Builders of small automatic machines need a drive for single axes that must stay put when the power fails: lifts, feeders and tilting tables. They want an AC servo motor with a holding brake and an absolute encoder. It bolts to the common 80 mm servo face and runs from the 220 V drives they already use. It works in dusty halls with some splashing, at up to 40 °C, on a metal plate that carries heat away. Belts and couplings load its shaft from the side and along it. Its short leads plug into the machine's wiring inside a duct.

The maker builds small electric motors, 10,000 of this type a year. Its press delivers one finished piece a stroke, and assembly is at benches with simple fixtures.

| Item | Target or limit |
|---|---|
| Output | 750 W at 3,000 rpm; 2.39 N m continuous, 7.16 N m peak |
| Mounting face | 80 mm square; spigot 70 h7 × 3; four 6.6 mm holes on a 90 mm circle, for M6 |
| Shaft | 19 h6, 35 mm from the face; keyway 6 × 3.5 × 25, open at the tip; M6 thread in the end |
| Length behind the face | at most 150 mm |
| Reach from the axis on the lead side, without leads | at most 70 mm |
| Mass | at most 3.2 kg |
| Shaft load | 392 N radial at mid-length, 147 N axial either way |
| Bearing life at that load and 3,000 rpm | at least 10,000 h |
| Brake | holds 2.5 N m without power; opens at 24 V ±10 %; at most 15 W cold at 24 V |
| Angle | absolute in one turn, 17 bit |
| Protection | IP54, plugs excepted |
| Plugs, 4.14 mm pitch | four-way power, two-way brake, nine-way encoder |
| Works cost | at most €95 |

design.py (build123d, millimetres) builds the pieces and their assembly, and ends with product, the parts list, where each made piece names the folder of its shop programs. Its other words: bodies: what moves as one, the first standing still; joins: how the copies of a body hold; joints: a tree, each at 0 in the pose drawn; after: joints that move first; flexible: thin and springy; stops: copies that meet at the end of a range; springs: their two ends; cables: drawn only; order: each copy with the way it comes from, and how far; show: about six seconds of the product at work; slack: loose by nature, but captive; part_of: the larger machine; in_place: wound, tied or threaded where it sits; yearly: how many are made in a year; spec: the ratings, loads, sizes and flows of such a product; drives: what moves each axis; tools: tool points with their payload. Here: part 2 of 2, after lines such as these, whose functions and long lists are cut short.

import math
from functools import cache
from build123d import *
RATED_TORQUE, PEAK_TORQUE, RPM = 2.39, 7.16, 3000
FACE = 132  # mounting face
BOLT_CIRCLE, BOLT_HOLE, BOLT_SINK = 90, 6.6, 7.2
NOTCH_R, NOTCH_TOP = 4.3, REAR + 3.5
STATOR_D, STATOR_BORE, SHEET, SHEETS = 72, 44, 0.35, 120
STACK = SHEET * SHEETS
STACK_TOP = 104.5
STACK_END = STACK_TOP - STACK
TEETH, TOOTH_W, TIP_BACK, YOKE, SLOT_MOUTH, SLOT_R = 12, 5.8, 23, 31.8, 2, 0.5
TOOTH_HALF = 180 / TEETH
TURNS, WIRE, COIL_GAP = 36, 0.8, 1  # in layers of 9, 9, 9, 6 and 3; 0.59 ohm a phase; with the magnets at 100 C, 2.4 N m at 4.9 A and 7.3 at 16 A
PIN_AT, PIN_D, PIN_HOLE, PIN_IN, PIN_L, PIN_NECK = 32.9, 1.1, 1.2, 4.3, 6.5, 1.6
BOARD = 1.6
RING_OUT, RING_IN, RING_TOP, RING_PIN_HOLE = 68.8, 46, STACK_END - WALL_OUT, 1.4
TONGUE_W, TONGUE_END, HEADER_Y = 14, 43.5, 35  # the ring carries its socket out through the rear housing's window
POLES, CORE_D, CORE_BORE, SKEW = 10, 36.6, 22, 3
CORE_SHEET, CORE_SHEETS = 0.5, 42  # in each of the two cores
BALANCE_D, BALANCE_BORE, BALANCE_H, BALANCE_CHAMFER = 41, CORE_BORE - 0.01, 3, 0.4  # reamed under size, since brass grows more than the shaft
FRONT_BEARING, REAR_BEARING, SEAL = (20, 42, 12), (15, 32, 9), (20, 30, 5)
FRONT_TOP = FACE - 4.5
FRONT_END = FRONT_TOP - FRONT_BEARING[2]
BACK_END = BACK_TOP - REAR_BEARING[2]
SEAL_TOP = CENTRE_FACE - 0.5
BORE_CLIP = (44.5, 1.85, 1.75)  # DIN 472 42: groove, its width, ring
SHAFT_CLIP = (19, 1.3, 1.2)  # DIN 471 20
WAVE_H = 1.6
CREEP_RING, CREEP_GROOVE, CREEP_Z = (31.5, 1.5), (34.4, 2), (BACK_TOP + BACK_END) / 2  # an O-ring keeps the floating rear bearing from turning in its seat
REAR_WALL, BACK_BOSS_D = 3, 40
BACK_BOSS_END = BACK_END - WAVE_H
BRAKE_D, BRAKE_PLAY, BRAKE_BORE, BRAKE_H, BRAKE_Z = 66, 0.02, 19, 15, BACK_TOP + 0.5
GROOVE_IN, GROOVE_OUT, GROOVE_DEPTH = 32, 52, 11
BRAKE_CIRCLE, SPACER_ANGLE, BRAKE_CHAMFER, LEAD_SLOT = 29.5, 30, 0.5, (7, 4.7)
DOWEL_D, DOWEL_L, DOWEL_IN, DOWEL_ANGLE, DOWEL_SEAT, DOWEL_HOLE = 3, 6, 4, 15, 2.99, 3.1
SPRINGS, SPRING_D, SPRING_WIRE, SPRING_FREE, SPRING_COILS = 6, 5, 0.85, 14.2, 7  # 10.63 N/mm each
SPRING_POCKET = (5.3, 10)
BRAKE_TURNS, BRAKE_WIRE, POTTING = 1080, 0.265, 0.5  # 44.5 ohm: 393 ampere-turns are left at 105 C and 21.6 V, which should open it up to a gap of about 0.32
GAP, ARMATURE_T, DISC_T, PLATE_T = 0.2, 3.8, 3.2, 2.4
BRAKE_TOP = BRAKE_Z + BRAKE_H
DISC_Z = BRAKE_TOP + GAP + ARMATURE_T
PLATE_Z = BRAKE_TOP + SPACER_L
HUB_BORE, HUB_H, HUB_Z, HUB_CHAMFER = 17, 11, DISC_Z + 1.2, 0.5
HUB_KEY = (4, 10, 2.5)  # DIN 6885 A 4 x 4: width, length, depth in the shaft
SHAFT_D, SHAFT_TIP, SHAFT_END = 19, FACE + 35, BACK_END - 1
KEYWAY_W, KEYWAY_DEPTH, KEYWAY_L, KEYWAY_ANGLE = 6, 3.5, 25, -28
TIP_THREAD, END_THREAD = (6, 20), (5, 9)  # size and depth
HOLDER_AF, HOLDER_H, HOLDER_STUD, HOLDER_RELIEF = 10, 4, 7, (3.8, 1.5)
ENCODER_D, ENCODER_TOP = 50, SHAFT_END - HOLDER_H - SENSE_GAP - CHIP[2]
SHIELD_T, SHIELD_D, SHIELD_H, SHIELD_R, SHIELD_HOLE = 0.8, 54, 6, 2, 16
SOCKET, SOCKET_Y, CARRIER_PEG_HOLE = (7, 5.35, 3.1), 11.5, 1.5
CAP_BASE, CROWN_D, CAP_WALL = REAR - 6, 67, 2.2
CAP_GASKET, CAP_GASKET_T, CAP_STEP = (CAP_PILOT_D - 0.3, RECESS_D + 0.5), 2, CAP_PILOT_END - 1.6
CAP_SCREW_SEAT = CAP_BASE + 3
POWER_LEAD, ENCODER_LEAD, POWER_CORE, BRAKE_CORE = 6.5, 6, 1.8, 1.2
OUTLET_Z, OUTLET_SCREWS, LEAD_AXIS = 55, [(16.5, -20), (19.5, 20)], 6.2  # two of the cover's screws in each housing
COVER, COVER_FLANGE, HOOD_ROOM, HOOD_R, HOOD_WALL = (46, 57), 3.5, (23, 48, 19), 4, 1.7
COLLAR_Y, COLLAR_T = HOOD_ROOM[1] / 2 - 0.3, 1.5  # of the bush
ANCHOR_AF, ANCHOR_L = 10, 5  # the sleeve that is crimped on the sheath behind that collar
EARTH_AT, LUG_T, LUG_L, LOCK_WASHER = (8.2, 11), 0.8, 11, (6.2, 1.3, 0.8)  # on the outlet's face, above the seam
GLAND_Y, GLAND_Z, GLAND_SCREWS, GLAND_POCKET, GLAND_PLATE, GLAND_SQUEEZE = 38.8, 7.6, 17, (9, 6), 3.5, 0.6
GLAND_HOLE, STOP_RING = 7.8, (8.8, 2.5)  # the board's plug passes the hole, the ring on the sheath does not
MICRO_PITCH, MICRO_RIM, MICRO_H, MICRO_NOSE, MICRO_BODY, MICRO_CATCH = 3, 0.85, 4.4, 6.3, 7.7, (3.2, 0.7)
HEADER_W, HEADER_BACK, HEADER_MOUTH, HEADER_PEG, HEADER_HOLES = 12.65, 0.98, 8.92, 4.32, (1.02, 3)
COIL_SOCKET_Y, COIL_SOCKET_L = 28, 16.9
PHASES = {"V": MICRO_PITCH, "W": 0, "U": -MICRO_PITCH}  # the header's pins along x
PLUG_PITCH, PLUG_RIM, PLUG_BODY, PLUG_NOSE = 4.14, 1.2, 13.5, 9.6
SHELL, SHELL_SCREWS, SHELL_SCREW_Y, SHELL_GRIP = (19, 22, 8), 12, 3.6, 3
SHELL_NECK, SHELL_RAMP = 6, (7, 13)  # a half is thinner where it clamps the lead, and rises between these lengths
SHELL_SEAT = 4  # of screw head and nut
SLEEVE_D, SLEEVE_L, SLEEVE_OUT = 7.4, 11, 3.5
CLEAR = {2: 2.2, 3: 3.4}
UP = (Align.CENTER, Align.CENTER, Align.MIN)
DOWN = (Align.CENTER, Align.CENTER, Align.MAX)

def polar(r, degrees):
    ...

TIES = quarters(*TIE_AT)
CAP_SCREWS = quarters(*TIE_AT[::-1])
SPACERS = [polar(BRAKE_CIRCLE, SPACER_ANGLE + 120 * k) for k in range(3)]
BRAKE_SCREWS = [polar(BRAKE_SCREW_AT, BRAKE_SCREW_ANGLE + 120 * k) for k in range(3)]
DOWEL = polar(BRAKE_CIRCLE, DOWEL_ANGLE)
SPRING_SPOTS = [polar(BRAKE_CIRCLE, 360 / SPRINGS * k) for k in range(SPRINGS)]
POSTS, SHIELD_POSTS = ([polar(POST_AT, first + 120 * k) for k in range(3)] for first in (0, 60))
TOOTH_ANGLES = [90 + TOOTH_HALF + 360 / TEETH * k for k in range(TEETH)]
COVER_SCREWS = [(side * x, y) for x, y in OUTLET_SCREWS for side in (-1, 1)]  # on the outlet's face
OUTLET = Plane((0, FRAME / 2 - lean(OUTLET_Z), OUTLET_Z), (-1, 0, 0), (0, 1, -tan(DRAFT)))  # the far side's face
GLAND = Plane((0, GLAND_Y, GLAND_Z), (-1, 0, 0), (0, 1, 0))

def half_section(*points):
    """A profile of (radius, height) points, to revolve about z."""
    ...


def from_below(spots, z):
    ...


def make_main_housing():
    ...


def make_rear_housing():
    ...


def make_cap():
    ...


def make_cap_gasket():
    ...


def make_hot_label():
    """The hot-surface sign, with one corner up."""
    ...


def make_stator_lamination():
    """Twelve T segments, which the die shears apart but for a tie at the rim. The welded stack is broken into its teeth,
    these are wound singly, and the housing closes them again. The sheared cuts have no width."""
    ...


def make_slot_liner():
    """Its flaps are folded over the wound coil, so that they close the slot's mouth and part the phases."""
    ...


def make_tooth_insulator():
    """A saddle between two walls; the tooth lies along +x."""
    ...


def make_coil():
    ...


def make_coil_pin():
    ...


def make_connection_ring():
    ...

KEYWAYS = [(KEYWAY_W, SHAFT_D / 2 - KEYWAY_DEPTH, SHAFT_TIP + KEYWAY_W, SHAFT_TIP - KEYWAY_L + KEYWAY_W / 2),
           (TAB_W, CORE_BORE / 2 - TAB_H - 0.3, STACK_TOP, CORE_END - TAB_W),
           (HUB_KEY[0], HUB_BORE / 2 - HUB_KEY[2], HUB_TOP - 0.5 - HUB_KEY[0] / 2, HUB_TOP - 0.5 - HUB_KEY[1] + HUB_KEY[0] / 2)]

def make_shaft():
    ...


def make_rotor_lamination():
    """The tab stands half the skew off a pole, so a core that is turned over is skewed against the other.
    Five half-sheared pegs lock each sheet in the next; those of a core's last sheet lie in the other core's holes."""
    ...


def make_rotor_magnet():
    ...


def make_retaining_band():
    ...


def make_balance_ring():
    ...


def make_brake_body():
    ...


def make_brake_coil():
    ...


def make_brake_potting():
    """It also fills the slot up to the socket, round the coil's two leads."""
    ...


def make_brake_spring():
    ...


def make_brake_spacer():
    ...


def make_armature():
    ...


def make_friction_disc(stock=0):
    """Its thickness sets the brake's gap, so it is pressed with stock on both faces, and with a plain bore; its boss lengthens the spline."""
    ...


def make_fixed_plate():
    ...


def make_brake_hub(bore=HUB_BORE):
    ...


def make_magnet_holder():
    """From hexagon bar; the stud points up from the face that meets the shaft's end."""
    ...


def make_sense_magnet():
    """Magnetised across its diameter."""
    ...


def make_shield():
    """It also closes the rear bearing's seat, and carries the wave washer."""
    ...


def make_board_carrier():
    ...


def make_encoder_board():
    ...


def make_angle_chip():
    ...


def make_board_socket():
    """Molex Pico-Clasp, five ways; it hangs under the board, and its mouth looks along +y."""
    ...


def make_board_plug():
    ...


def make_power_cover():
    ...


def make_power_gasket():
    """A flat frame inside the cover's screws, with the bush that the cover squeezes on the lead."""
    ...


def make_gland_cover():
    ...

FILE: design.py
def make_gland_grommet():
    """A packing that pocket and cover squeeze on the lead, with a tail against kinks."""
    pocket, depth = GLAND_POCKET[0], GLAND_POCKET[1] - STOP_RING[1]
    packing = pocket / 2 + 0.3
    with BuildPart() as grommet:
        revolve(half_section((ENCODER_LEAD / 2, -depth), (pocket / 2, -depth), (packing, 0.6 - depth), (packing, GLAND_SQUEEZE), (3.85, GLAND_SQUEEZE), (3.85, GLAND_PLATE + 4), (ENCODER_LEAD / 2, GLAND_PLATE + 4)), Axis.Z)
    return grommet.part


def micro_socket(ways, wide, long):
    """A socket with its mouth on y = 0, looking along +y, and its catch on +z; its contacts are one solid with it."""
    back, high = MICRO_CATCH
    with BuildPart() as socket:
        Box(wide, long, MICRO_H, align=(Align.CENTER, Align.MAX, Align.CENTER))
        with GridLocations(MICRO_PITCH, 0, ways, 1):
            Box(2.6, MICRO_NOSE + 0.2, 2.6, align=(Align.CENTER, Align.MAX, Align.CENTER), mode=Mode.SUBTRACT)
        with BuildSketch(Plane.YZ):
            with BuildLine():
                Polyline((-back, MICRO_H / 2), (-1, MICRO_H / 2), (0.4 - back, MICRO_H / 2 + high), (-back, MICRO_H / 2 + high), close=True)
            make_face()
        extrude(amount=0.7, both=True)
    return socket.part


def micro_plug(ways):
    """The plug for that socket, in the same place, with its latch."""
    back, high = MICRO_CATCH
    hook, arm = -back - 0.05, high + 0.2
    with BuildPart() as housing:
        Box(ways * MICRO_PITCH + MICRO_RIM, MICRO_BODY, MICRO_H, align=(Align.CENTER, Align.MIN, Align.CENTER))
        with GridLocations(MICRO_PITCH, 0, ways, 1):
            Box(2.5, MICRO_NOSE, 2.5, align=(Align.CENTER, Align.MAX, Align.CENTER))
            with Locations((0, MICRO_BODY)):
                Box(2.2, 3, 2.2, align=(Align.CENTER, Align.MAX, Align.CENTER), mode=Mode.SUBTRACT)
        with BuildSketch(Plane.YZ):
            with BuildLine():
                Polyline(*[(y, MICRO_H / 2 + z) for y, z in ((4, 0), (3, 0), (3, arm), (hook, arm), (hook, 0.1), (hook - 0.6, 0.1), (hook - 2, arm), (hook - 2, arm + 0.8),
                                                             (7.5, arm + 1.2), (7.5, arm + 0.4), (4, arm))], close=True)
            make_face()
        extrude(amount=1.5, both=True)
    return housing.part


def make_ring_socket():
    """A right-angle header, whose pins and peg pass the board that lies on its -z side."""
    with BuildPart() as header:
        add(micro_socket(len(PHASES), HEADER_W, HEADER_BACK + HEADER_MOUTH))
        with Locations(*[(x, -HEADER_MOUTH, -MICRO_H / 2) for x in PHASES.values()]):
            Box(0.64, 0.64, 2 * BOARD, align=DOWN)
        with Locations((0, HEADER_PEG - HEADER_MOUTH, -MICRO_H / 2)):
            Cylinder(HEADER_HOLES[1] / 2 - 0.05, 2 * BOARD, align=DOWN)
    return header.part


def make_coil_socket():
    return micro_socket(2, 2 * MICRO_PITCH + MICRO_RIM, COIL_SOCKET_L)


def plug(columns, rows, ears=False):
    """A plug along +y from its wire face, with its latch on +z; its contacts are one solid with it."""
    wide, high = columns * PLUG_PITCH + PLUG_RIM, rows * PLUG_PITCH + PLUG_RIM
    with BuildPart() as housing:
        Box(wide, PLUG_BODY, high, align=(Align.CENTER, Align.MIN, Align.CENTER))
        if ears:
            Box(wide + 2, 1.2, high / 2, align=(Align.CENTER, Align.MIN, Align.CENTER))
        with BuildSketch(Plane.XZ.offset(-PLUG_BODY)):
            with GridLocations(PLUG_PITCH, PLUG_PITCH, columns, rows):
                RectangleRounded(3.8, 3.8, 0.7)
                Circle(1.3, mode=Mode.SUBTRACT)
                Circle(0.65)
        extrude(amount=-PLUG_NOSE)
        with BuildSketch(Plane.XZ):
            with GridLocations(PLUG_PITCH, PLUG_PITCH, columns, rows):
                Rectangle(3, 3)
        extrude(amount=-3, mode=Mode.SUBTRACT)
        with BuildSketch(Plane.YZ):
            with BuildLine():
                Polyline(*[(y, high / 2 + z) for y, z in ((9, 0), (11, 0), (11, 1.8), (17.5, 1.8), (17.5, 0.8), (18.5, 0.8), (20.5, 2.4), (20.5, 3), (4.5, 3.4), (4.5, 2.2), (9, 1.8))], close=True)
            make_face()
        extrude(amount=min(wide / 4, 2), both=True)
    return housing.part


def make_encoder_plug():
    return plug(3, 3, ears=True)


def make_power_plug():
    return plug(2, 2)


def make_brake_plug():
    return plug(2, 1)


def shell_room():
    """What the core leaves free in a half of the plug's shell."""
    half, back = (3 * PLUG_PITCH + PLUG_RIM) / 2 + 0.1, SHELL[1] - SHELL_GRIP
    with BuildPart() as room:
        with BuildSketch(Plane.XZ.offset(1)):
            Circle(SLEEVE_D / 2 - 0.15)
        extrude(amount=-11)
        split(bisect_by=Plane.XY)
        for wide, start, end, high in ((half - 1, 8.5, back + 0.5, SHELL_NECK - 1.2), (half - 1, SHELL_RAMP[1], back + 0.5, half),
                                       (half + 0.07, back - 0.05, SHELL[1] + 1, half), (half + 1.1, back - 0.1, back + 1.35, half / 2 + 0.2)):
            with BuildSketch():
                with Locations((0, start)):
                    Rectangle(2 * wide, end - start, align=(Align.CENTER, Align.MIN))
            extrude(amount=high, taper=0.6)
    return room.part


def make_plug_shell():
    """One half: a seat for a screw's head on one side, and a trap for the other's nut."""
    with BuildPart() as shell:
        with BuildSketch():
            with Locations((0, SHELL[1] / 2)):
                RectangleRounded(*SHELL[:2], 0.8)
        extrude(amount=SHELL[2], taper=1)
        chamfer(shell.faces().sort_by(Axis.Z)[-1].edges(), 0.3)
        with BuildSketch(Plane.YZ):
            with BuildLine():
                Polyline((0, SHELL_NECK), (SHELL_RAMP[0], SHELL_NECK), (SHELL_RAMP[1], SHELL[2]), (0, SHELL[2]), close=True)
            make_face()
        extrude(amount=SHELL[0], both=True, mode=Mode.SUBTRACT)
        add(shell_room(), mode=Mode.SUBTRACT)
        with Locations((-SHELL_SCREWS / 2, SHELL_SCREW_Y), (SHELL_SCREWS / 2, SHELL_SCREW_Y)):
            Cone(CLEAR[2] / 2, CLEAR[2] / 2 + 0.1, SHELL[2], align=UP, mode=Mode.SUBTRACT)
        with Locations((-SHELL_SCREWS / 2, SHELL_SCREW_Y, SHELL_SEAT)):
            Cone(2.1, 2.2, SHELL[2] - SHELL_SEAT, align=UP, mode=Mode.SUBTRACT)
        with BuildSketch(Plane.XY.offset(SHELL_SEAT)):
            with Locations((SHELL_SCREWS / 2, SHELL_SCREW_Y)):
                RegularPolygon(2.05, 6, major_radius=False, rotation=30)
        extrude(amount=SHELL[2], taper=-1, mode=Mode.SUBTRACT)
    return shell.part


def make_plug_sleeve():
    with BuildPart() as sleeve:
        Cylinder(SLEEVE_D / 2, SLEEVE_L, align=UP)
        Hole(ENCODER_LEAD / 2)
    return sleeve.part


def make_earth_lug():
    """DIN 46234 3-1; the barrel lies along +x."""
    with BuildPart() as lug:
        with BuildSketch():
            Circle(3)
            Rectangle(LUG_L - 3, 3, align=(Align.MIN, Align.CENTER))
            Circle(1.6, mode=Mode.SUBTRACT)
        extrude(amount=LUG_T)
        with Locations(Location((LUG_L, 0, 1.7), (0, 90, 0))):
            Cylinder(1.7, 5, align=DOWN)
            Cylinder(0.9, 5, align=DOWN, mode=Mode.SUBTRACT)
    return lug.part


# ---------------------------------------------------------------- standard parts


def inner_ring(bore, outside, width):
    with BuildPart() as ring:
        Cylinder(bore / 2 + 0.16 * (outside - bore), width, align=UP)
        Hole(bore / 2)
    return ring.part


def outer_ring(bore, outside, width):
    """The ring, with balls and seals as one solid."""
    lip, land = bore / 2 + 0.16 * (outside - bore) + 0.05, outside / 2 - 0.13 * (outside - bore)
    with BuildPart() as ring:
        revolve(half_section((lip, 0.3), (land, 0.3), (land, 0), (outside / 2, 0), (outside / 2, width), (land, width), (land, width - 0.3), (lip, width - 0.3)), Axis.Z)
    return ring.part


def make_shaft_seal():
    """The air side is on z = 0, the open side below."""
    r, big, w = SEAL[0] / 2, SEAL[1] / 2, SEAL[2]
    with BuildPart() as seal:
        revolve(half_section((big - 0.3, 0), (big, -0.3), (big, -w), (big - 1.2, -w), (big - 1.2, -1.6), (r + 1.7, -1.6), (r + 1.9, -w + 0.3), (r + 1, -w + 0.3), (r, -3.6), (r + 0.8, -1.4),
                             (r, -0.5), (r, -0.1), (r + 1.3, 0), (r + 1.7, -0.5), (r + 2.6, -0.5), (r + 3, 0)), Axis.Z)
    return seal.part


def make_bore_circlip():
    outer, width, lug, gap, hole = BORE_CLIP[0] / 2, 4.1, 5.9, 7.1, 2.5
    with BuildPart() as ring:
        with BuildSketch():
            Circle(outer + width)
            with Locations((0, -0.2 * width)):
                Circle(outer - 0.8 * width, mode=Mode.SUBTRACT)
            with Locations((0, -outer)):
                RectangleRounded(gap + 4 * hole, 2 * lug + 1, 1.5)
            Circle(outer, mode=Mode.INTERSECT)
            Rectangle(gap, 2 * outer, align=(Align.CENTER, Align.MAX), mode=Mode.SUBTRACT)
            with Locations(*[(side * (gap / 2 + hole), lug / 2 + 1 - outer) for side in (-1, 1)]):
                Circle(hole / 2, mode=Mode.SUBTRACT)
        extrude(amount=BORE_CLIP[2])
    return ring.part


def make_shaft_circlip():
    inner, width, lug, gap, hole = SHAFT_CLIP[0] / 2, 2.6, 4, 3.6, 2
    with BuildPart() as ring:
        with BuildSketch():
            with Locations((0, 0.2 * width)):
                Circle(inner + 0.8 * width)
            Rectangle(gap + 2 * lug, inner + lug, align=(Align.CENTER, Align.MAX))
            Circle(inner + lug, mode=Mode.INTERSECT)
            Circle(inner, mode=Mode.SUBTRACT)
            Rectangle(gap, 2 * inner, align=(Align.CENTER, Align.MAX), mode=Mode.SUBTRACT)
            with Locations(*[(side * (gap + lug) / 2, -inner - 1.35) for side in (-1, 1)]):
                Circle(hole / 2, mode=Mode.SUBTRACT)
        extrude(amount=SHAFT_CLIP[2])
    return ring.part


def make_wave_washer():
    """At its working height; it is 3 high when free."""
    outside, inside, t = 31.6, 26.4, 0.4
    wave = (WAVE_H - t) / 2
    rims = [Edge.make_spline([(*polar(d / 2, a), wave + wave * math.cos(math.radians(3 * a))) for a in range(0, 360, 10)], periodic=True) for d in (inside, outside)]
    with BuildPart() as washer:
        extrude(Face.make_surface_from_curves(*rims), amount=t, dir=(0, 0, 1))
    return washer.part


def make_lock_washer():
    """DIN 127 B, pressed flat."""
    outside, width, t = LOCK_WASHER
    with BuildPart() as washer:
        Cylinder(outside / 2, t, align=UP)
        Hole(outside / 2 - width)
        with Locations(Location((outside / 2, 0, t / 2), (30, 0, 0))):
            Box(outside / 2, 0.25, 4 * t, mode=Mode.SUBTRACT)
    return washer.part


def make_lead_anchor():
    """Crimped to a hexagon on the power lead, which runs along y."""
    with BuildPart() as sleeve:
        with BuildSketch(Plane.XZ):
            RegularPolygon(ANCHOR_AF / 2, 6, major_radius=False)
            Circle(POWER_LEAD / 2, mode=Mode.SUBTRACT)
        extrude(amount=ANCHOR_L)
    return sleeve.part


def make_stop_ring():
    with BuildPart() as ring:
        Cylinder(STOP_RING[0] / 2, STOP_RING[1], align=UP)
        Hole(ENCODER_LEAD / 2)
    return ring.part


def make_creep_ring():
    inside, cord = CREEP_RING
    with BuildPart() as ring:
        Torus((inside + cord) / 2, cord / 2)
    return ring.part


def make_dowel():
    """ISO 2338."""
    with BuildPart() as pin:
        Cylinder(DOWEL_D / 2, DOWEL_L, align=UP)
        chamfer(pin.edges().filter_by(GeomType.CIRCLE), 0.3)
    return pin.part


def make_hub_key():
    with BuildPart() as key:
        with BuildSketch():
            SlotOverall(HUB_KEY[1], HUB_KEY[0])
        extrude(amount=HUB_KEY[0])
        chamfer(key.faces().sort_by(Axis.Z)[0].edges() + key.faces().sort_by(Axis.Z)[-1].edges(), 0.2)
    return key.part


def socket_screw(length):
    """ISO 4762, M3."""
    with BuildPart() as screw:
        Cylinder(5.5 / 2, 3, align=UP)
        Cylinder(3 / 2, length, align=DOWN)
        chamfer(screw.edges().filter_by(GeomType.CIRCLE).sort_by(Axis.Z)[::3], 0.3)
        with BuildSketch(Plane.XY.offset(3)):
            RegularPolygon(2.5 / 2, 6, major_radius=False)
        extrude(amount=-1.6, mode=Mode.SUBTRACT)
    return screw.part


def button_screw(length):
    """ISO 7380, M3."""
    with BuildPart() as screw:
        with BuildSketch(Plane.XZ):
            with BuildLine():
                Polyline((1.15, 1.65), (0, 1.65), (0, -length), (1.15, -length), (1.5, 0.35 - length), (1.5, 0), (2.85, 0), (2.85, 0.25))
                RadiusArc((1.15, 1.65), (2.85, 0.25), 3)
            make_face()
        revolve(axis=Axis.Z)
        with BuildSketch(Plane.XY.offset(1.65)):
            RegularPolygon(1, 6, major_radius=False)
        extrude(amount=-1.1, mode=Mode.SUBTRACT)
    return screw.part


def pan_screw(d, length, head, high, point=0.3):
    """ISO 7045, or with a longer point a tapping screw."""
    with BuildPart() as screw:
        revolve(half_section((0, high), (0.29 * head, high), (0.45 * head, 0.75 * high), (head / 2, 0.4 * high), (head / 2, 0), (d / 2, 0), (d / 2, point - length),
                             (d / 2 - min(point, 0.4 * d), -length), (0, -length)), Axis.Z)
        with Locations((0, 0, high)):
            for angle in (0, 90):
                Box(0.55 * head, 0.13 * head, 0.6 * high, rotation=(0, 0, angle), align=DOWN, mode=Mode.SUBTRACT)
    return screw.part


def make_nut():
    """ISO 4032, M2."""
    with BuildPart() as nut:
        with BuildSketch():
            RegularPolygon(2, 6, major_radius=False)
            Circle(1, mode=Mode.SUBTRACT)
        extrude(amount=1.6)
    return nut.part


# ---------------------------------------------------------------- places

ROTOR = Rot(0, 0, KEYWAY_ANGLE)
OVER = Rot(180, 0, 0)
ENCODER_END = Location((-53, 65, 91), (-91, 59, 22))  # where each lead meets its plug
POWER_END = Location((-17.5, 67.5, 38.5), (-110, -5, -4))
BRAKE_END = Location((-34, 52, 39), (38, 56, -134)) * Rot(0, 180, 0)
ENCODER_PLUG = ENCODER_END * Pos(0, SHELL[1] - SHELL_GRIP, 0)
SHELL_HALVES = [ENCODER_END, ENCODER_END * Rot(0, 180, 0)]
LUG = OUTLET.location * Pos(EARTH_AT) * Rot(0, 0, 180)
HOT_LABELS = [Rot(0, 0, a) * OUTLET.location * Pos(0, 37, 0) for a in (90, -90)]  # on the main housing's two sides next to the leads
RING_SOCKET = Pos(0, HEADER_Y + HEADER_MOUTH, RING_TOP - BOARD - MICRO_H / 2) * Rot(0, 180, 0)
COIL_SOCKET = Pos(0, COIL_SOCKET_Y + COIL_SOCKET_L, BRAKE_TOP - LEAD_SLOT[1] + MICRO_H / 2)
ENCODER_UNDER = ENCODER_TOP - BOARD

if __name__ == "__main__":
    stator_sheet, rotor_sheet, liner, insulator, coil, pin = make_stator_lamination(), make_rotor_lamination(), make_slot_liner(), make_tooth_insulator(), make_coil(), make_coil_pin()
    magnet, balance_ring, spring, spacer, shell, nut = make_rotor_magnet(), make_balance_ring(), make_brake_spring(), make_brake_spacer(), make_plug_shell(), make_nut()
    hot_label = make_hot_label()
    tie_screw, cap_screw, brake_screw = socket_screw(45), socket_screw(10), socket_screw(8)
    plate_screw, cover_screw, shield_screw, earth_screw = button_screw(16), pan_screw(3, 8, 5.6, 2.4), pan_screw(3, 6, 5.6, 2.4), pan_screw(3, 5, 5.6, 2.4)
    board_screw, shell_screw, gland_screw = pan_screw(2, 12, 4, 1.6), pan_screw(2, 10, 4, 1.6), pan_screw(2.2, 9.5, 4.2, 1.8, 1.8)
    middle = STACK_END + STACK / 2
    assembly = Compound(children=[
        Location() * make_main_housing(),  # Main housing-1
        Location() * make_rear_housing(),  # Rear housing-1
        Location() * make_cap(),  # Encoder cap-1
        Pos(0, 0, CAP_STEP) * make_cap_gasket(),  # Cap gasket-1
        *[place * tie_screw for place in from_below(TIES, NOTCH_TOP)],  # Tie screw
        *[place * cap_screw for place in from_below(CAP_SCREWS, CAP_SCREW_SEAT)],  # Cap screw
        *[Pos(0, 0, STACK_END + k * SHEET) * stator_sheet for k in range(SHEETS)],  # Stator lamination
        *[Pos(0, 0, middle) * Rot(0, 0, a) * side * liner for a in TOOTH_ANGLES for side in (Location(), OVER)],  # Slot liner
        *[Pos(0, 0, STACK_TOP) * Rot(0, 0, a) * insulator for a in TOOTH_ANGLES],  # Tooth insulator
        *[Pos(0, 0, STACK_END) * Rot(0, 0, a) * OVER * insulator for a in TOOTH_ANGLES],  # Tooth insulator
        *[Pos(0, 0, middle) * Rot(0, 0, a) * coil for a in TOOTH_ANGLES],  # Stator coil
        *[Pos(*polar(PIN_AT, a), RING_TOP + PIN_IN) * pin for a in TOOTH_ANGLES],  # Coil pin
        Pos(0, 0, RING_TOP - BOARD) * make_connection_ring(),  # Connection ring-1
        RING_SOCKET * make_ring_socket(),  # Ring socket-1
        RING_SOCKET * micro_plug(len(PHASES)),  # Ring plug-1
        ROTOR * make_shaft(),  # Shaft-1
        *[ROTOR * Pos(0, 0, STACK_TOP - (k + 1) * CORE_SHEET) * rotor_sheet for k in range(CORE_SHEETS)],  # Rotor lamination
        *[ROTOR * Pos(0, 0, middle - k * CORE_SHEET) * OVER * rotor_sheet for k in range(CORE_SHEETS)],  # Rotor lamination
        *[ROTOR * Pos(0, 0, middle) * Rot(0, 0, 360 / POLES * k + SKEW / 2) * magnet for k in range(POLES)],  # Rotor magnet
        *[ROTOR * Pos(0, 0, STACK_END) * Rot(0, 0, 360 / POLES * k - SKEW / 2) * magnet for k in range(POLES)],  # Rotor magnet
        Pos(0, 0, STACK_END) * make_retaining_band(),  # Retaining band-1
        *[Pos(0, 0, z) * balance_ring for z in (STACK_TOP, STACK_END - BALANCE_H)],  # Balance ring
        Pos(0, 0, FRONT_END) * inner_ring(*FRONT_BEARING),  # Front bearing inner-1
        Pos(0, 0, FRONT_END) * outer_ring(*FRONT_BEARING),  # Front bearing outer-1
        Pos(0, 0, BACK_END) * inner_ring(*REAR_BEARING),  # Rear bearing inner-1
        Pos(0, 0, BACK_END) * outer_ring(*REAR_BEARING),  # Rear bearing outer-1
        Pos(0, 0, FRONT_END - BORE_CLIP[2]) * make_bore_circlip(),  # Bore circlip-1
        Pos(0, 0, FRONT_TOP) * make_shaft_circlip(),  # Shaft circlip-1
        Pos(0, 0, BACK_END - WAVE_H) * make_wave_washer(),  # Wave washer-1
        Pos(0, 0, CREEP_Z) * make_creep_ring(),  # Bearing O-ring-1
        Pos(0, 0, SEAL_TOP) * make_shaft_seal(),  # Shaft seal-1
        ROTOR * Pos(KEYWAYS[2][1], 0, HUB_Z + HUB_H / 2) * Rot(0, 90, 0) * make_hub_key(),  # Hub key-1
        ROTOR * Pos(0, 0, HUB_Z) * make_brake_hub(),  # Brake hub-1
        ROTOR * Pos(0, 0, DISC_Z) * make_friction_disc(),  # Friction disc-1
        Pos(0, 0, BRAKE_Z) * make_brake_body(),  # Brake body-1
        Pos(0, 0, BRAKE_TOP - GROOVE_DEPTH) * make_brake_coil(),  # Brake coil-1
        Pos(0, 0, BRAKE_TOP - GROOVE_DEPTH) * make_brake_potting(),  # Brake potting-1
        COIL_SOCKET * make_coil_socket(),  # Coil socket-1
        COIL_SOCKET * micro_plug(2),  # Coil plug-1
        Pos(*DOWEL, BRAKE_Z + DOWEL_IN - DOWEL_L) * make_dowel(),  # Brake dowel-1
        *[Pos(x, y, BRAKE_TOP - SPRING_POCKET[1]) * spring for x, y in SPRING_SPOTS],  # Brake spring
        *[Pos(x, y, BRAKE_TOP) * spacer for x, y in SPACERS],  # Brake spacer
        Pos(0, 0, BRAKE_TOP + GAP) * make_armature(),  # Brake armature-1
        Pos(0, 0, PLATE_Z) * make_fixed_plate(),  # Brake plate-1
        *[Pos(x, y, PLATE_Z + PLATE_T) * plate_screw for x, y in SPACERS],  # Plate screw
        *[place * brake_screw for place in from_below(BRAKE_SCREWS, BRAKE_Z - REAR_WALL)],  # Brake screw
        ROTOR * Pos(0, 0, SHAFT_END) * make_magnet_holder(),  # Magnet holder-1
        Pos(0, 0, SHAFT_END - HOLDER_H) * make_sense_magnet(),  # Encoder magnet-1
        Pos(0, 0, BACK_BOSS_END) * OVER * make_shield(),  # Encoder shield-1
        *[place * shield_screw for place in from_below(SHIELD_POSTS, BACK_BOSS_END - SHIELD_T)],  # Shield screw
        Pos(0, 0, ENCODER_TOP) * make_board_carrier(),  # Board carrier-1
        Pos(0, 0, ENCODER_UNDER) * make_encoder_board(),  # Encoder board-1
        Pos(0, 0, ENCODER_TOP) * make_angle_chip(),  # Angle chip-1
        Pos(0, SOCKET_Y, ENCODER_UNDER) * make_board_socket(),  # Board socket-1
        Pos(0, SOCKET_Y, ENCODER_UNDER) * make_board_plug(),  # Board plug-1
        *[place * board_screw for place in from_below(POSTS, ENCODER_UNDER)],  # Board screw
        LUG * make_earth_lug(),  # Earth lug-1
        LUG * Pos(0, 0, LUG_T) * make_lock_washer(),  # Earth washer-1
        LUG * Pos(0, 0, LUG_T + LOCK_WASHER[2]) * earth_screw,  # Earth screw-1
        OUTLET.location * make_power_gasket(),  # Power lead grommet-1
        OUTLET.location * Pos(0, COLLAR_Y - COLLAR_T, LEAD_AXIS) * make_lead_anchor(),  # Lead anchor-1
        OUTLET.location * make_power_cover(),  # Power outlet cover-1
        *[OUTLET.location * Pos(x, y, COVER_FLANGE) * cover_screw for x, y in COVER_SCREWS],  # Cover screw
        *[place * hot_label for place in HOT_LABELS],  # Hot-surface label
        GLAND.location * Pos(0, 0, -GLAND_POCKET[1]) * make_stop_ring(),  # Encoder lead stop-1
        GLAND.location * make_gland_grommet(),  # Encoder lead grommet-1
        GLAND.location * make_gland_cover(),  # Encoder outlet cover-1
        *[GLAND.location * Pos(side * GLAND_SCREWS / 2, 0, GLAND_PLATE) * gland_screw for side in (-1, 1)],  # Gland screw
        POWER_END * make_power_plug(),  # Power plug-1
        BRAKE_END * make_brake_plug(),  # Brake plug-1
        ENCODER_PLUG * make_encoder_plug(),  # Encoder plug-1
        ENCODER_END * Pos(0, -SLEEVE_OUT, 0) * Rot(-90, 0, 0) * make_plug_sleeve(),  # Plug sleeve-1
        *[half * shell for half in SHELL_HALVES],  # Plug shell
        *[half * Pos(-SHELL_SCREWS / 2, SHELL_SCREW_Y, SHELL_SEAT) * shell_screw for half in SHELL_HALVES],  # Shell screw
        *[half * Pos(SHELL_SCREWS / 2, SHELL_SCREW_Y, SHELL_SEAT) * Rot(0, 0, 30) * nut for half in SHELL_HALVES],  # Shell nut
    ])


# ---------------------------------------------------------------- leads


def point(place, x=0, y=0, z=0):
    return list((place * Pos(x, y, z)).position)


def way(place, x=0, y=0, z=0):
    return list((place * Pos(x, y, z)).position - place.position)


def cable(d, finish, *stops, ends_on="frame"):
    """Stops are (point, direction), or a point alone, which takes its direction from its neighbours."""
    points = [Vector(*(stop[0] if len(stop) == 2 else stop)) for stop in stops]
    ways = [Vector(*stop[1]) if len(stop) == 2 else (points[k + 1] - points[k]).normalized() + (points[k] - points[k - 1]).normalized() for k, stop in enumerate(stops)]
    return {"d": d, "finish": finish, "through": [[ends_on if p is points[-1] else "frame", list(p), list(w.normalized())] for p, w in zip(points, ways)]}


RISE, FALL, OUT, IN = (0, 0, 1), (0, 0, -1), (0, 1, 0), (0, -1, 0)
SIDE = OUTLET.location
SHEATH_END = COLLAR_Y - COLLAR_T - ANCHOR_L - 4
SLEEVE_START, SLEEVE_STEP, SLEEVE_END = ((-51, 96, 30), (17, -3, 2)), ((-31, 87, 39), (9, -6, 5)), ((-23, 81, 43), (8, -5, 2))
ENCODER_SHEATH_END = CROWN_D / 2 - CAP_WALL
SOCKET_Z = ENCODER_UNDER - SOCKET[2] / 2

leads = [
    cable(POWER_LEAD, "black rubber", (point(SIDE, 0, SHEATH_END, LEAD_AXIS), way(SIDE, y=1)), (point(SIDE, 0, COVER[1] / 2 + 5, LEAD_AXIS), way(SIDE, y=1)),
          (-3, 47, 103), (-11, 49, 127), (-26, 55, 154), (-43, 59, 165), (-59, 63, 159), (-66, 63, 139), (-71, 64, 112), (-76, 73, 78), (-75, 85, 52), (-65, 93, 35), SLEEVE_START),
    cable(7.4, "black rubber", SLEEVE_START, SLEEVE_STEP),
    cable(5.6, "black rubber", SLEEVE_STEP, SLEEVE_END),
    cable(ENCODER_LEAD, "black rubber", ((0, ENCODER_SHEATH_END, GLAND_Z), OUT), ((0, GLAND_Y + 7, GLAND_Z), OUT), ((2, 68, 30), RISE), (9, 65, 80), (5, 61, 119), (-5, 63, 137), (-20, 66, 143),
          (-33, 65, 140), (-42, 63, 129), (-49, 61, 111), (point(ENCODER_END, y=-SLEEVE_OUT - 1), way(ENCODER_END, y=1)), (point(ENCODER_END, y=9), way(ENCODER_END, y=1)), ends_on="encoder plug"),
]
# Under the power cover the phases swing out and back into the ring's plug, and the brake's cores pass beside them
BEND = 3 * POWER_CORE
for x, colour in zip(PHASES.values(), ("white", "black", "red")):
    leads.append(cable(POWER_CORE, f"{colour} plastic", (point(SIDE, -0.6 * x, SHEATH_END, LEAD_AXIS), FALL), (point(SIDE, -0.8 * x, SHEATH_END - 6, LEAD_AXIS + 5.7), OUT),
                       (point(RING_SOCKET, -x, MICRO_BODY + BEND, -5.8), FALL), (point(RING_SOCKET, -x, MICRO_BODY), IN), (point(RING_SOCKET, -x, MICRO_BODY - 3), IN)))
for side, colour in ((-1, "grey"), (1, "black")):
    x = side * MICRO_PITCH / 2
    leads.append(cable(BRAKE_CORE, f"{colour} plastic", (point(SIDE, -1.9 * side, SHEATH_END, LEAD_AXIS - 1.5), FALL), (point(SIDE, -7 * side, 0, 11), (0, 1, -2)),
                       (point(COIL_SOCKET, 2 * x, MICRO_BODY + 4, 4.5), (-side, 0, -3)), (point(COIL_SOCKET, x, MICRO_BODY), IN), (point(COIL_SOCKET, x, MICRO_BODY - 3), IN)))
    leads.append(cable(BRAKE_CORE, f"{colour} plastic", (point(COIL_SOCKET, x, -COIL_SOCKET_L), IN), ((x, GROOVE_OUT / 2 - 2 * POTTING, COIL_SOCKET.position.Z), IN)))
# The earth core makes a loop on its way to the lug, so that a pull on the lead reaches it last
EARTH_LOOP = SIDE * Pos(EARTH_AT[0] - LUG_L - 1.2, EARTH_AT[1] - BEND)

leads.append(cable(POWER_CORE, "yellow plastic", (point(SIDE, 0, SHEATH_END, LEAD_AXIS - POWER_CORE), FALL), (point(EARTH_LOOP, BEND, 0, 4.4), FALL), (point(EARTH_LOOP, 0, -BEND, 3.5), way(SIDE, -1)),
                   (point(EARTH_LOOP, -BEND, 0, 2.6), RISE), (point(EARTH_LOOP, 0, BEND, 1.7), way(LUG, -1)), (point(LUG, LUG_L - 4, 0, 1.7), way(LUG, -1))))
# Each pair of coils is wound in one go, the second the other way round, from its first pin to its second
for k, angle in enumerate(TOOTH_ANGLES):
    tooth = Pos(0, 0, RING_TOP + PIN_NECK / 2) * Rot(0, 0, angle)
    leads.append(cable(WIRE, "copper", (point(tooth, YOKE - 3, 0, 1.8), way(tooth, 2, 0, -1.4)), (point(tooth, PIN_AT - PIN_D / 2), way(tooth, 1))))
    if k % 2 == 0:
        between = tooth * Rot(0, 0, TOOTH_HALF)
        leads.append(cable(WIRE, "copper", (point(between, YOKE - 3, -3, 2.5), way(between, 0, 1)), (point(between, YOKE - 3, 3, 2.5), way(between, 0, 1))))
# The encoder's cores lie side by side in a loop under the board, so that the cap lifts off before they are unplugged: place, and heading in degrees
LOOP_Z = CAP_WALL + 1.1
SERVICE_LOOP = [((0, ENCODER_SHEATH_END, GLAND_Z), 270), ((2, 26, LOOP_Z + 1.5), 305), ((10, 19, LOOP_Z), 310), ((13, 10, LOOP_Z), 270), ((1.5, -1, LOOP_Z), 180), ((-10, 10, LOOP_Z), 90),
                ((-10, 17, LOOP_Z), 90), ((-5, 22, LOOP_Z + 0.4), 0), ((0, 17, SOCKET_Z), 270), ((0, SOCKET_Y + SOCKET[1] / 2 + 1.5, SOCKET_Z), 270)]
for k, colour in enumerate(("red", "black", "blue", "white", "grey")):
    leads.append(cable(0.9, f"{colour} plastic", *[(point(Pos(at) * Rot(0, 0, heading), y=k - 2), (*polar(1, heading), 0)) for at, heading in SERVICE_LOOP]))
for (x, z), colour in zip(((-1, 0), (1, 0), (0, 1), (0, -1), (0, 0)), ("red", "black", "blue", "white", "grey")):
    leads.append(cable(0.9, f"{colour} plastic", (point(ENCODER_END, 1.8 * x, 9, 1.8 * z), way(ENCODER_END, y=1)), (point(ENCODER_PLUG, x * PLUG_PITCH, 3, z * PLUG_PITCH), way(ENCODER_END, y=1)), ends_on="encoder plug"))
# The power lead's cores fan out of the shrink sleeve: place round its axis, way in the plug, colour
MOUTH = Plane(SLEEVE_END[0], (5, 8, 0), SLEEVE_END[1]).location
for end, body, d, cores in ((POWER_END, "power plug", POWER_CORE, ((90, 1, -1, "yellow"), (150, -1, -1, "red"), (30, 1, 1, "white"), (330, -1, 1, "black"))),
                            (BRAKE_END, "brake plug", BRAKE_CORE, ((210, -1, 0, "grey"), (270, 1, 0, "black")))):
    for angle, x, z, colour in cores:
        leads.append(cable(d, f"{colour} plastic", (point(MOUTH, *polar(1.8, angle)), way(MOUTH, z=1)), (point(end, x * PLUG_PITCH / 2, 3, z * PLUG_PITCH / 2), way(end, y=1)), ends_on=body))


# ---------------------------------------------------------------- the product


def copies(name, last, first=1):
    return [f"{name}-{k}" for k in range(first, last + 1)]


def put(names, side, travel, **more):
    return {"put": [names] if isinstance(names, str) else names, "from": list(side), "travel": travel, **more}


def made(folder, material, finish, **more):
    return {"folder": folder, "material": material, "finish": finish, **more}


def thread(size, start, end, male=False):
    return {"male": male, "d": size, "pitch": {2: 0.4, 3: 0.5, 5: 0.8, 6: 1}[size], "from": list(start), "to": list(end)}


STATOR_SHEETS, ROTOR_SHEETS = copies("Stator lamination", SHEETS), copies("Rotor lamination", 2 * CORE_SHEETS)
CORES = ROTOR_SHEETS[:CORE_SHEETS], ROTOR_SHEETS[CORE_SHEETS:]
MAGNETS, COILS, PINS, LINERS = copies("Rotor magnet", 2 * POLES), copies("Stator coil", TEETH), copies("Coil pin", TEETH), copies("Slot liner", 2 * TEETH)
FRONT_INSULATORS, REAR_INSULATORS = copies("Tooth insulator", TEETH), copies("Tooth insulator", 2 * TEETH, TEETH + 1)
OUTWARD = list(OUTLET.z_dir)
PLUG_ASIDE = {"Power plug-1": [-25, 15, 0]}  # it hangs on its lead, in the cover's way

product = {
    "name": "AC servo motor with brake, 80 mm frame, 750 W",
    "yearly": 10000,
    "pieces": {
        "Main housing": made("main_housing", "aluminium A380", "aluminium"),
        "Rear housing": made("rear_housing", "aluminium A380", "aluminium"),  # both castings are shot-blasted before they are turned
        "Encoder cap": made("encoder_cap", "PBT-GF30 V0", "black plastic"),
        "Cap gasket": made("cap_gasket", "rubber NBR", "black rubber"),
        "Stator lamination": made("stator_lamination", "electrical steel M270-35A", "steel"),
        "Slot liner": made("slot_liner", "PET", "white plastic", flexible=True),  # class F laminate of polyester film and fleece
        "Tooth insulator": made("tooth_insulator", "PBT-GF30 V0", "#e8dfc4 plastic"),
        "Connection ring": made("connection_ring", "FR4", "green"),
        "Shaft": made("shaft", "steel C45", "bright steel", threads=[thread(END_THREAD[0], (0, 0, SHAFT_END), (0, 0, SHAFT_END + END_THREAD[1])),
                                                                     thread(TIP_THREAD[0], (0, 0, SHAFT_TIP), (0, 0, SHAFT_TIP - TIP_THREAD[1]))]),
        "Rotor lamination": made("rotor_lamination", "electrical steel M400-50A", "steel"),
        "Balance ring": made("balance_ring", "brass C360", "brass"),
        "Brake body": made("brake_body", "mild steel S235", "zinc steel"),
        "Brake spring": made("brake_spring", "spring steel", "bright steel"),
        "Brake spacer": made("brake_spacer", "free-cutting steel 11SMnPb30", "bright steel"),
        "Brake armature": made("brake_armature", "steel DC01", "blackened steel"),
        "Friction disc": made("friction_disc", "bakelite", "#4a3a2a plastic"),  # a phenolic brake lining with fibres and friction fillers, rated 0.3 to 0.45 on steel
        "Brake plate": made("brake_plate", "steel DC01", "blackened steel"),
        "Brake hub": made("brake_hub", "sintered steel", "steel"),
        "Magnet holder": made("magnet_holder", "brass C360", "brass", threads=[thread(END_THREAD[0], (0, 0, HOLDER_STUD), (0, 0, HOLDER_RELIEF[1]), male=True)]),
        "Encoder shield": made("encoder_shield", "steel DC01", "zinc steel"),
        "Board carrier": made("board_carrier", "PBT-GF30", "black plastic"),
        "Encoder board": made("encoder_board", "FR4", "green"),
        "Power outlet cover": made("power_cover", "PBT-GF30 V0", "black plastic"),
        "Power lead grommet": made("power_grommet", "rubber NBR", "black rubber"),
        "Encoder outlet cover": made("gland_cover", "PBT-GF30 V0", "black plastic"),
        "Encoder lead grommet": made("gland_grommet", "rubber NBR", "black rubber"),
        "Plug shell": made("plug_shell", "PA6-GF30", "black plastic"),
        "Stator coil": {"bought": f"enamelled copper winding wire {WIRE}, grade 2, class F, {TURNS} turns", "material": "copper", "finish": "copper", "grams": 19.3},
        "Coil pin": {"bought": "terminal pin 1.1 x 6.5, tinned brass", "material": "brass", "finish": "tin", "grams": 0.05},
        "Rotor magnet": {"bought": "NdFeB arc magnet N45SH, 11.6 x 3 x 21", "material": "neodymium", "finish": "nickel", "grams": 4.8},
        "Retaining band": {"bought": "glass-fibre banding tape 0.2, with epoxy", "material": "glass fibre", "finish": "#c9c08a plastic", "grams": 2},
        "Brake coil": {"bought": f"enamelled copper winding wire {BRAKE_WIRE}, {BRAKE_TURNS} turns, brake coil 24 V 12.9 W", "material": "copper", "finish": "copper", "grams": 70},
        "Brake potting": {"bought": "epoxy potting resin", "material": "epoxy resin", "finish": "black plastic", "grams": 2},
        "Front bearing inner": {"bought": "BEARING 6004"},  # both bearings are sealed, with clearance C3
        "Front bearing outer": {"bought": "BEARING 6004"},
        "Rear bearing inner": {"bought": "BEARING 6002"},
        "Rear bearing outer": {"bought": "BEARING 6002"},
        "Bore circlip": {"bought": "bore circlip DIN 472 42 x 1.75, groove 44.5 x 1.85", "material": "spring steel", "finish": "blackened spring steel", "grams": 5.4, "flexible": True},
        "Shaft circlip": {"bought": "shaft circlip DIN 471 20 x 1.2, groove 19 x 1.3", "material": "spring steel", "finish": "blackened spring steel", "grams": 1.3, "flexible": True},
        "Wave washer": {"bought": "wave spring washer for bearing 6201, 31.6 x 26.4 x 0.4, 50 N", "material": "spring steel", "finish": "bright steel", "grams": 0.7, "flexible": True},
        "Shaft seal": {"bought": "rotary shaft seal 20 x 30 x 5, type AS, fkm", "material": "rubber", "finish": "black rubber", "grams": 4},
        "Bearing O-ring": {"bought": "ORING 31.5x1.5", "material": "rubber FKM"},
        "Brake dowel": {"bought": "ISO2338 3x6"},
        "Hub key": {"bought": "parallel key DIN6885 A 4 x 4 x 10, steel C45", "material": "steel C45", "finish": "bright steel", "grams": 1.1},
        "Encoder magnet": {"bought": "MAGNET 6x2.5"},
        "Angle chip": {"bought": "magnetic angle sensor MT6835GT, 21 bit, 125 C, TSSOP-16", "material": "epoxy", "finish": "black plastic", "grams": 0.1},
        "Board socket": {"bought": "board socket Molex Pico-Clasp 202396-0507, 5-way, 105 C", "material": "nylon", "finish": "#e8dfc4 plastic", "grams": 0.1},
        "Board plug": {"bought": "wire plug Molex Pico-Clasp 501330-0500, 5-way, 105 C", "material": "nylon", "finish": "white plastic", "grams": 0.1},
        "Ring socket": {"bought": "board socket Molex Micro-Fit 43650-0300, 3-way, 600 V 8.5 A, 105 C", "material": "nylon", "finish": "black plastic", "grams": 0.9},
        "Ring plug": {"bought": "wire plug Molex Micro-Fit 43645-0300, 3-way, 600 V 8.5 A, 105 C", "material": "nylon", "finish": "black plastic", "grams": 0.7},
        "Coil socket": {"bought": "wire socket Molex Micro-Fit 43640-0201, 2-way, 105 C", "material": "nylon", "finish": "black plastic", "grams": 0.6},
        "Coil plug": {"bought": "wire plug Molex Micro-Fit 43645-0200, 2-way, 105 C", "material": "nylon", "finish": "black plastic", "grams": 0.5},
        "Earth lug": {"bought": "bare ring terminal DIN 46234, 0.5-1 mm2, M3", "material": "copper", "finish": "tin", "grams": 0.5},
        "Earth washer": {"bought": "spring lock washer M3, DIN 127 B, 3.1 x 6.2 x 0.8", "material": "zinc steel", "finish": "zinc steel", "grams": 0.1},
        "Lead anchor": {"bought": "cable stop sleeve for 6.5 cable, aluminium, crimped to hexagon 10 x 5", "material": "aluminium", "finish": "aluminium", "grams": 0.7},
        "Encoder lead stop": {"bought": "cable stop sleeve for 6 cable, aluminium, crimped to 8.8 x 2.5", "material": "aluminium", "finish": "aluminium", "grams": 0.2},
        "Power plug": {"bought": "Mini-Universal Mate-N-Lok plug, 4-way, 600 V 9 A", "material": "nylon", "finish": "#e9e6dc plastic", "grams": 2.5},
        "Brake plug": {"bought": "Mini-Universal Mate-N-Lok plug, 2-way, 600 V 9 A", "material": "nylon", "finish": "#e9e6dc plastic", "grams": 1.4},
        "Encoder plug": {"bought": "Mini-Universal Mate-N-Lok plug, 9-way", "material": "nylon", "finish": "#e9e6dc plastic", "grams": 4.5},
        "Plug sleeve": {"bought": "silicone cable sleeve 6 x 0.7", "material": "silicone", "finish": "#b4c0c8 plastic", "grams": 0.2},
        "Hot-surface label": {"bought": "hot-surface warning label, triangle 26 x 0.2, self-adhesive polyester, 150 C", "material": "PET", "finish": "yellow plastic", "grams": 0.1},
        "Tie screw": {"bought": "ISO4762 M3x45"},
        "Cap screw": {"bought": "ISO4762 M3x10"},
        "Brake screw": {"bought": "ISO4762 M3x8"},
        "Plate screw": {"bought": "ISO7380 M3x16"},
        "Cover screw": {"bought": "ISO7045 M3x8"},
        "Shield screw": {"bought": "ISO7045 M3x6"},
        "Earth screw": {"bought": "ISO7045 M3x5"},
        "Board screw": {"bought": "ISO7045 M2x12"},
        "Shell screw": {"bought": "ISO7045 M2x10"},
        "Shell nut": {"bought": "ISO4032 M2"},
        "Gland screw": {"bought": "TAPPING 2.2x9.5"},
    },
    "bodies": {
        "frame": ["Main housing-1"],
        # the friction disc turns with the rotor, but floats along its hub
        "rotor": ["Shaft-1", *ROTOR_SHEETS, *MAGNETS, "Retaining band-1", *copies("Balance ring", 2), "Front bearing inner-1", "Rear bearing inner-1", "Shaft circlip-1", "Hub key-1",
                  "Brake hub-1", "Friction disc-1", "Magnet holder-1", "Encoder magnet-1"],
        "armature": ["Brake armature-1"],
        "encoder plug": ["Encoder plug-1", "Plug sleeve-1", *copies("Plug shell", 2), *copies("Shell screw", 2), *copies("Shell nut", 2)],
        "power plug": ["Power plug-1"],
        "brake plug": ["Brake plug-1"],
    },
    "joins": [
        *[[a, b, "weld"] for a, b in zip(STATOR_SHEETS, STATOR_SHEETS[1:])],
        *[[sheet, "Main housing-1", "press"] for sheet in STATOR_SHEETS],  # the housing is shrunk on
        *[[i, sheet, "press"] for sheet, ends in ((STATOR_SHEETS[-1], FRONT_INSULATORS), (STATOR_SHEETS[0], REAR_INSULATORS)) for i in ends],
        *[[c, i, "tie"] for c, *ends in zip(COILS, FRONT_INSULATORS, REAR_INSULATORS) for i in ends],  # wound on, then varnished with liners and core
        *[[p, i, "glue"] for p, i in zip(PINS, REAR_INSULATORS)],  # epoxy, before winding
        *[[p, "Connection ring-1", "solder"] for p in (*PINS, "Ring socket-1")],
        *[[a, b, "press"] for core in CORES for a, b in zip(core, core[1:])],  # the interlocks
        *[[part, "Shaft-1", "press"] for part in (*ROTOR_SHEETS, *copies("Balance ring", 2), "Brake hub-1", "Front bearing inner-1", "Rear bearing inner-1")],
        *[[m, CORES[k // POLES][CORE_SHEETS // 2], "magnet"] for k, m in enumerate(MAGNETS)],
        *[["Retaining band-1", m, "glue"] for m in MAGNETS],
        ["Front bearing outer-1", "Main housing-1", "glue"],  # retaining compound, cured warm; it holds the ring against creep and end play
        ["Shaft seal-1", "Main housing-1", "press"],  # its rubber is 0.2 over size, and is drawn as fitted
        ["Rear housing-1", "Main housing-1", "glue"],  # anaerobic sealant, which leaves the faces metal to metal; the tie screws go in dry, and earth the rear housing
        ["Brake potting-1", "Brake body-1", "glue"],
        ["Brake potting-1", "Brake coil-1", "glue"],
        ["Coil socket-1", "Brake body-1", "glue"],  # with the potting's epoxy
        ["Brake dowel-1", "Brake body-1", "press"],
        ["Ring plug-1", "Ring socket-1", "snap"],
        ["Coil plug-1", "Coil socket-1", "snap"],
        ["Encoder magnet-1", "Magnet holder-1", "glue"],
        ["Magnet holder-1", "Shaft-1", "glue"],  # thread locker, which the screws of brake, shield and board have too
        ["Angle chip-1", "Encoder board-1", "solder"],
        ["Board socket-1", "Encoder board-1", "solder"],
        ["Board plug-1", "Board socket-1", "press"],  # a friction lock that fingers undo
        *[[label, "Main housing-1", "glue"] for label in copies("Hot-surface label", 2)],
    ],
    "joints": [
        {"name": "shaft", "type": "hinge", "on": "frame", "moves": "rotor", "at": [0, 0, FACE], "axis": [0, 0, 1], "after": {"brake": -GAP}},
        # the coil pulls the armature back, the springs return it
        {"name": "brake", "type": "slide", "on": "frame", "moves": "armature", "at": [0, 0, BRAKE_TOP + GAP], "axis": [0, 0, 1], "range": [-GAP, 0]},
        # the plugs have slack ball joints: they hang on their leads, which bend
        *[{"name": f"{body} on its lead", "type": "ball", "on": "frame", "moves": body, "at": point(end), "axis": way(end, y=1), "slack": True}
          for body, end in (("encoder plug", ENCODER_END), ("power plug", POWER_END), ("brake plug", BRAKE_END))],
    ],
    "stops": [{"joint": "brake", "at": -GAP, "between": ["Brake armature-1", "Brake body-1"]}, {"joint": "brake", "at": 0, "between": ["Brake armature-1", "Friction disc-1"]}],
    "springs": [{"copy": name, "from": ["frame", [x, y, BRAKE_TOP - SPRING_POCKET[1]]], "to": ["armature", [x, y, BRAKE_TOP + GAP]]}
                for name, (x, y) in zip(copies("Brake spring", SPRINGS), SPRING_SPOTS)],
    "drives": [
        {"joint": "shaft", "by": ["Stator coil-1", "Rotor magnet-1"], "rated": RATED_TORQUE, "peak": PEAK_TORQUE, "speed": RPM * 6, "brake": True},
    ],
    "tools": [{"on": "Shaft-1", "at": [0, 0, SHAFT_TIP], "payload_kg": 15}],
    # Supply rails; drive, breaker, filter, contactor, brake relay and stop button stand in the machine's cabinet
    #   220 V three-phase from the drive, 4.9 A rated and 16 A for 3 s: 4-way plug, cores U V W of the power lead, ring plug, connection ring, 12 coils in star
    #   earth from the drive: fourth way of that plug, yellow core, lug on the main housing
    #   24 V 0.54 A from the brake relay, with its varistor: 2-way plug, two cores of the power lead, coil plug, brake coil
    #   5 V 0.15 A from the drive's encoder port: 9-way plug, encoder lead with the RS-485 pair and the screen, encoder board
    # On the stop button the drive slows the shaft, then contactor and brake relay drop; without power the springs close the brake
    "cables": leads,
    "order": [
        put("Main housing-1", RISE, 10),
        {"group": "stator", "steps": [
            *[put(sheet, RISE, 5) for sheet in STATOR_SHEETS],
            put(FRONT_INSULATORS, RISE, 10),
            put(REAR_INSULATORS, FALL, 10),
            put(LINERS[::2], RISE, 55),
            put(LINERS[1::2], RISE, 55),
            put(PINS, FALL, 8),
            {"put": COILS, "in_place": "wound"},  # on the segments broken apart, which a collet then closes to a ring again
            put("Connection ring-1", FALL, 8),
            put("Ring socket-1", FALL, 8),
        ]},
        put("@stator", FALL, 60),  # into the housing at 180 C; the bearing follows through the stator's bore when it is down to 60 C
        put(["Front bearing inner-1", "Front bearing outer-1"], FALL, 80),
        put("Bore circlip-1", FALL, 70),
        *[{"group": name, "steps": [put(sheet, FALL, 5) for sheet in core]} for name, core in zip(("front core", "rear core"), CORES)],
        {"group": "brake", "steps": [
            put("Brake body-1", RISE, 10),
            put("Brake dowel-1", FALL, 10),
            put("Brake coil-1", RISE, 15),
            put("Coil socket-1", RISE, 10),
            {"put": ["Brake potting-1"], "in_place": "poured"},
            put(copies("Brake spring", SPRINGS), RISE, 15),
            put(copies("Brake spacer", 3), RISE, 10),
            put("Brake armature-1", RISE, 15),
            put("Friction disc-1", RISE, 10),  # a mandrel in the body's bore centres it until the plate is down
            put("Brake plate-1", RISE, 15),
            put(copies("Plate screw", 3), RISE, 20),
        ]},
        {"group": "rear end", "steps": [
            put("Rear housing-1", RISE, 10),
            put("Bearing O-ring-1", FALL, 15),
            put("@brake", RISE, 45),
            put(copies("Brake screw", 3), FALL, 20),
        ]},
        {"group": "rotor", "steps": [
            put("Shaft-1", RISE, 10),
            put("Balance ring-1", FALL, 100),
            put("@front core", FALL, 100),
            put(MAGNETS[:POLES], FALL, 100),
            put("@rear core", FALL, 80),
            put(MAGNETS[POLES:], FALL, 80),
            put("Balance ring-2", FALL, 60),
            {"put": ["Retaining band-1"], "in_place": "wound"},
            put("Hub key-1", way(ROTOR, 1), 20),
            put("Brake hub-1", FALL, 50),
            put("@rear end", FALL, 55),  # with 24 V on the coil's socket, so that the disc finds the hub's teeth
            put(["Rear bearing inner-1", "Rear bearing outer-1"], FALL, 15),  # the shaft's tip stands on the anvil; the rear end is then captive between hub and bearing
        ]},
        put("@rotor", FALL, 125),  # the ram bears on the shaft's rear end, and a sleeve through the seal's seat backs the front bearing's inner ring
        put(copies("Tie screw", 4), FALL, 60),
        put("Shaft circlip-1", RISE, 45),
        put("Shaft seal-1", RISE, 45),
        put("Wave washer-1", FALL, 10),
        put("Encoder shield-1", FALL, 10),
        put(copies("Shield screw", 3), FALL, 15),
        {"group": "target", "steps": [put("Magnet holder-1", RISE, 10), put("Encoder magnet-1", FALL, 5)]},
        put("@target", FALL, 20),
        put("Board carrier-1", FALL, 10),
        {"group": "encoder", "steps": [put("Encoder board-1", RISE, 10), put("Angle chip-1", RISE, 5), put("Board socket-1", FALL, 5)]},
        put("@encoder", FALL, 10),
        put(copies("Board screw", 3), FALL, 15),
        # Both leads come from the bench finished and tested, with their grommets, stops, lug and all plugs
        put("Power plug-1", way(POWER_END, y=1), 10),
        put("Brake plug-1", way(BRAKE_END, y=1), 10),
        put("Encoder plug-1", way(ENCODER_END, y=1), 10),
        put("Plug shell-1", way(ENCODER_END, z=1), 15),
        put("Plug sleeve-1", way(ENCODER_END, z=-1), 15),
        put("Plug shell-2", way(ENCODER_END, z=-1), 15),
        *[put(f"Shell nut-{k + 1}", way(half, z=1), 8) for k, half in enumerate(SHELL_HALVES)],
        *[put(f"Shell screw-{k + 1}", way(half, z=1), 18) for k, half in enumerate(SHELL_HALVES)],
        put("Board plug-1", OUT, 30),  # through the cap's outlet
        put("Cap gasket-1", FALL, 20),
        put("Encoder cap-1", FALL, 30),
        put(copies("Cap screw", 4), FALL, 30),
        put("Encoder lead stop-1", OUT, 15),
        put("Encoder lead grommet-1", OUT, 15),
        put("Encoder outlet cover-1", OUT, 15),
        put(copies("Gland screw", 2), OUT, 15),
        put("Ring plug-1", OUT, 15),
        put("Coil plug-1", OUT, 15),
        put("Earth lug-1", OUTWARD, 10),
        put("Earth washer-1", OUTWARD, 10),
        put("Earth screw-1", OUTWARD, 15),
        put("Power lead grommet-1", OUTWARD, 20),
        put("Lead anchor-1", OUTWARD, 15),
        put("Power outlet cover-1", OUTWARD, 25, aside=PLUG_ASIDE),
        put(copies("Cover screw", len(COVER_SCREWS)), OUTWARD, 25, aside=PLUG_ASIDE),
        *[put(f"Hot-surface label-{k + 1}", way(place, z=1), 10) for k, place in enumerate(HOT_LABELS)],
    ],
    "show": [
        {"move": {"brake": -GAP}, "seconds": 0.5},
        {"move": {"shaft": 90}, "seconds": 0.8},
        {"move": {"shaft": 180}, "seconds": 0.8},
        {"move": {"shaft": 1080}, "seconds": 2},
        {"move": {"shaft": 0}, "seconds": 2},
        {"move": {"brake": 0}, "seconds": 0.5},
    ],
    "part_of": "machine axis",
    "spec": {
        "grams": 2700,
        "size": [None, None, SHAFT_TIP],
        "mates": [["Main housing-1", f"PCD {BOLT_CIRCLE}"], ["Shaft-1", f"M{TIP_THREAD[0]}"]],
        "volts": 220,  # from the drive, whose breaker and overload trip protect the winding; the motor has no fuse of its own
        "watts": 750,
        "ip": 54,
        "loads": [
            {"on": "Shaft-1", "newtons": 392, "way": [0, 1, 0], "at": [0, 0, (FACE + SHAFT_TIP) / 2]},
            {"on": "Shaft-1", "newtons": 147, "way": [0, 0, -1], "at": [0, 0, SHAFT_TIP]},
            {"joint": "shaft", "newton_metres": PEAK_TORQUE},
        ],
    },
}
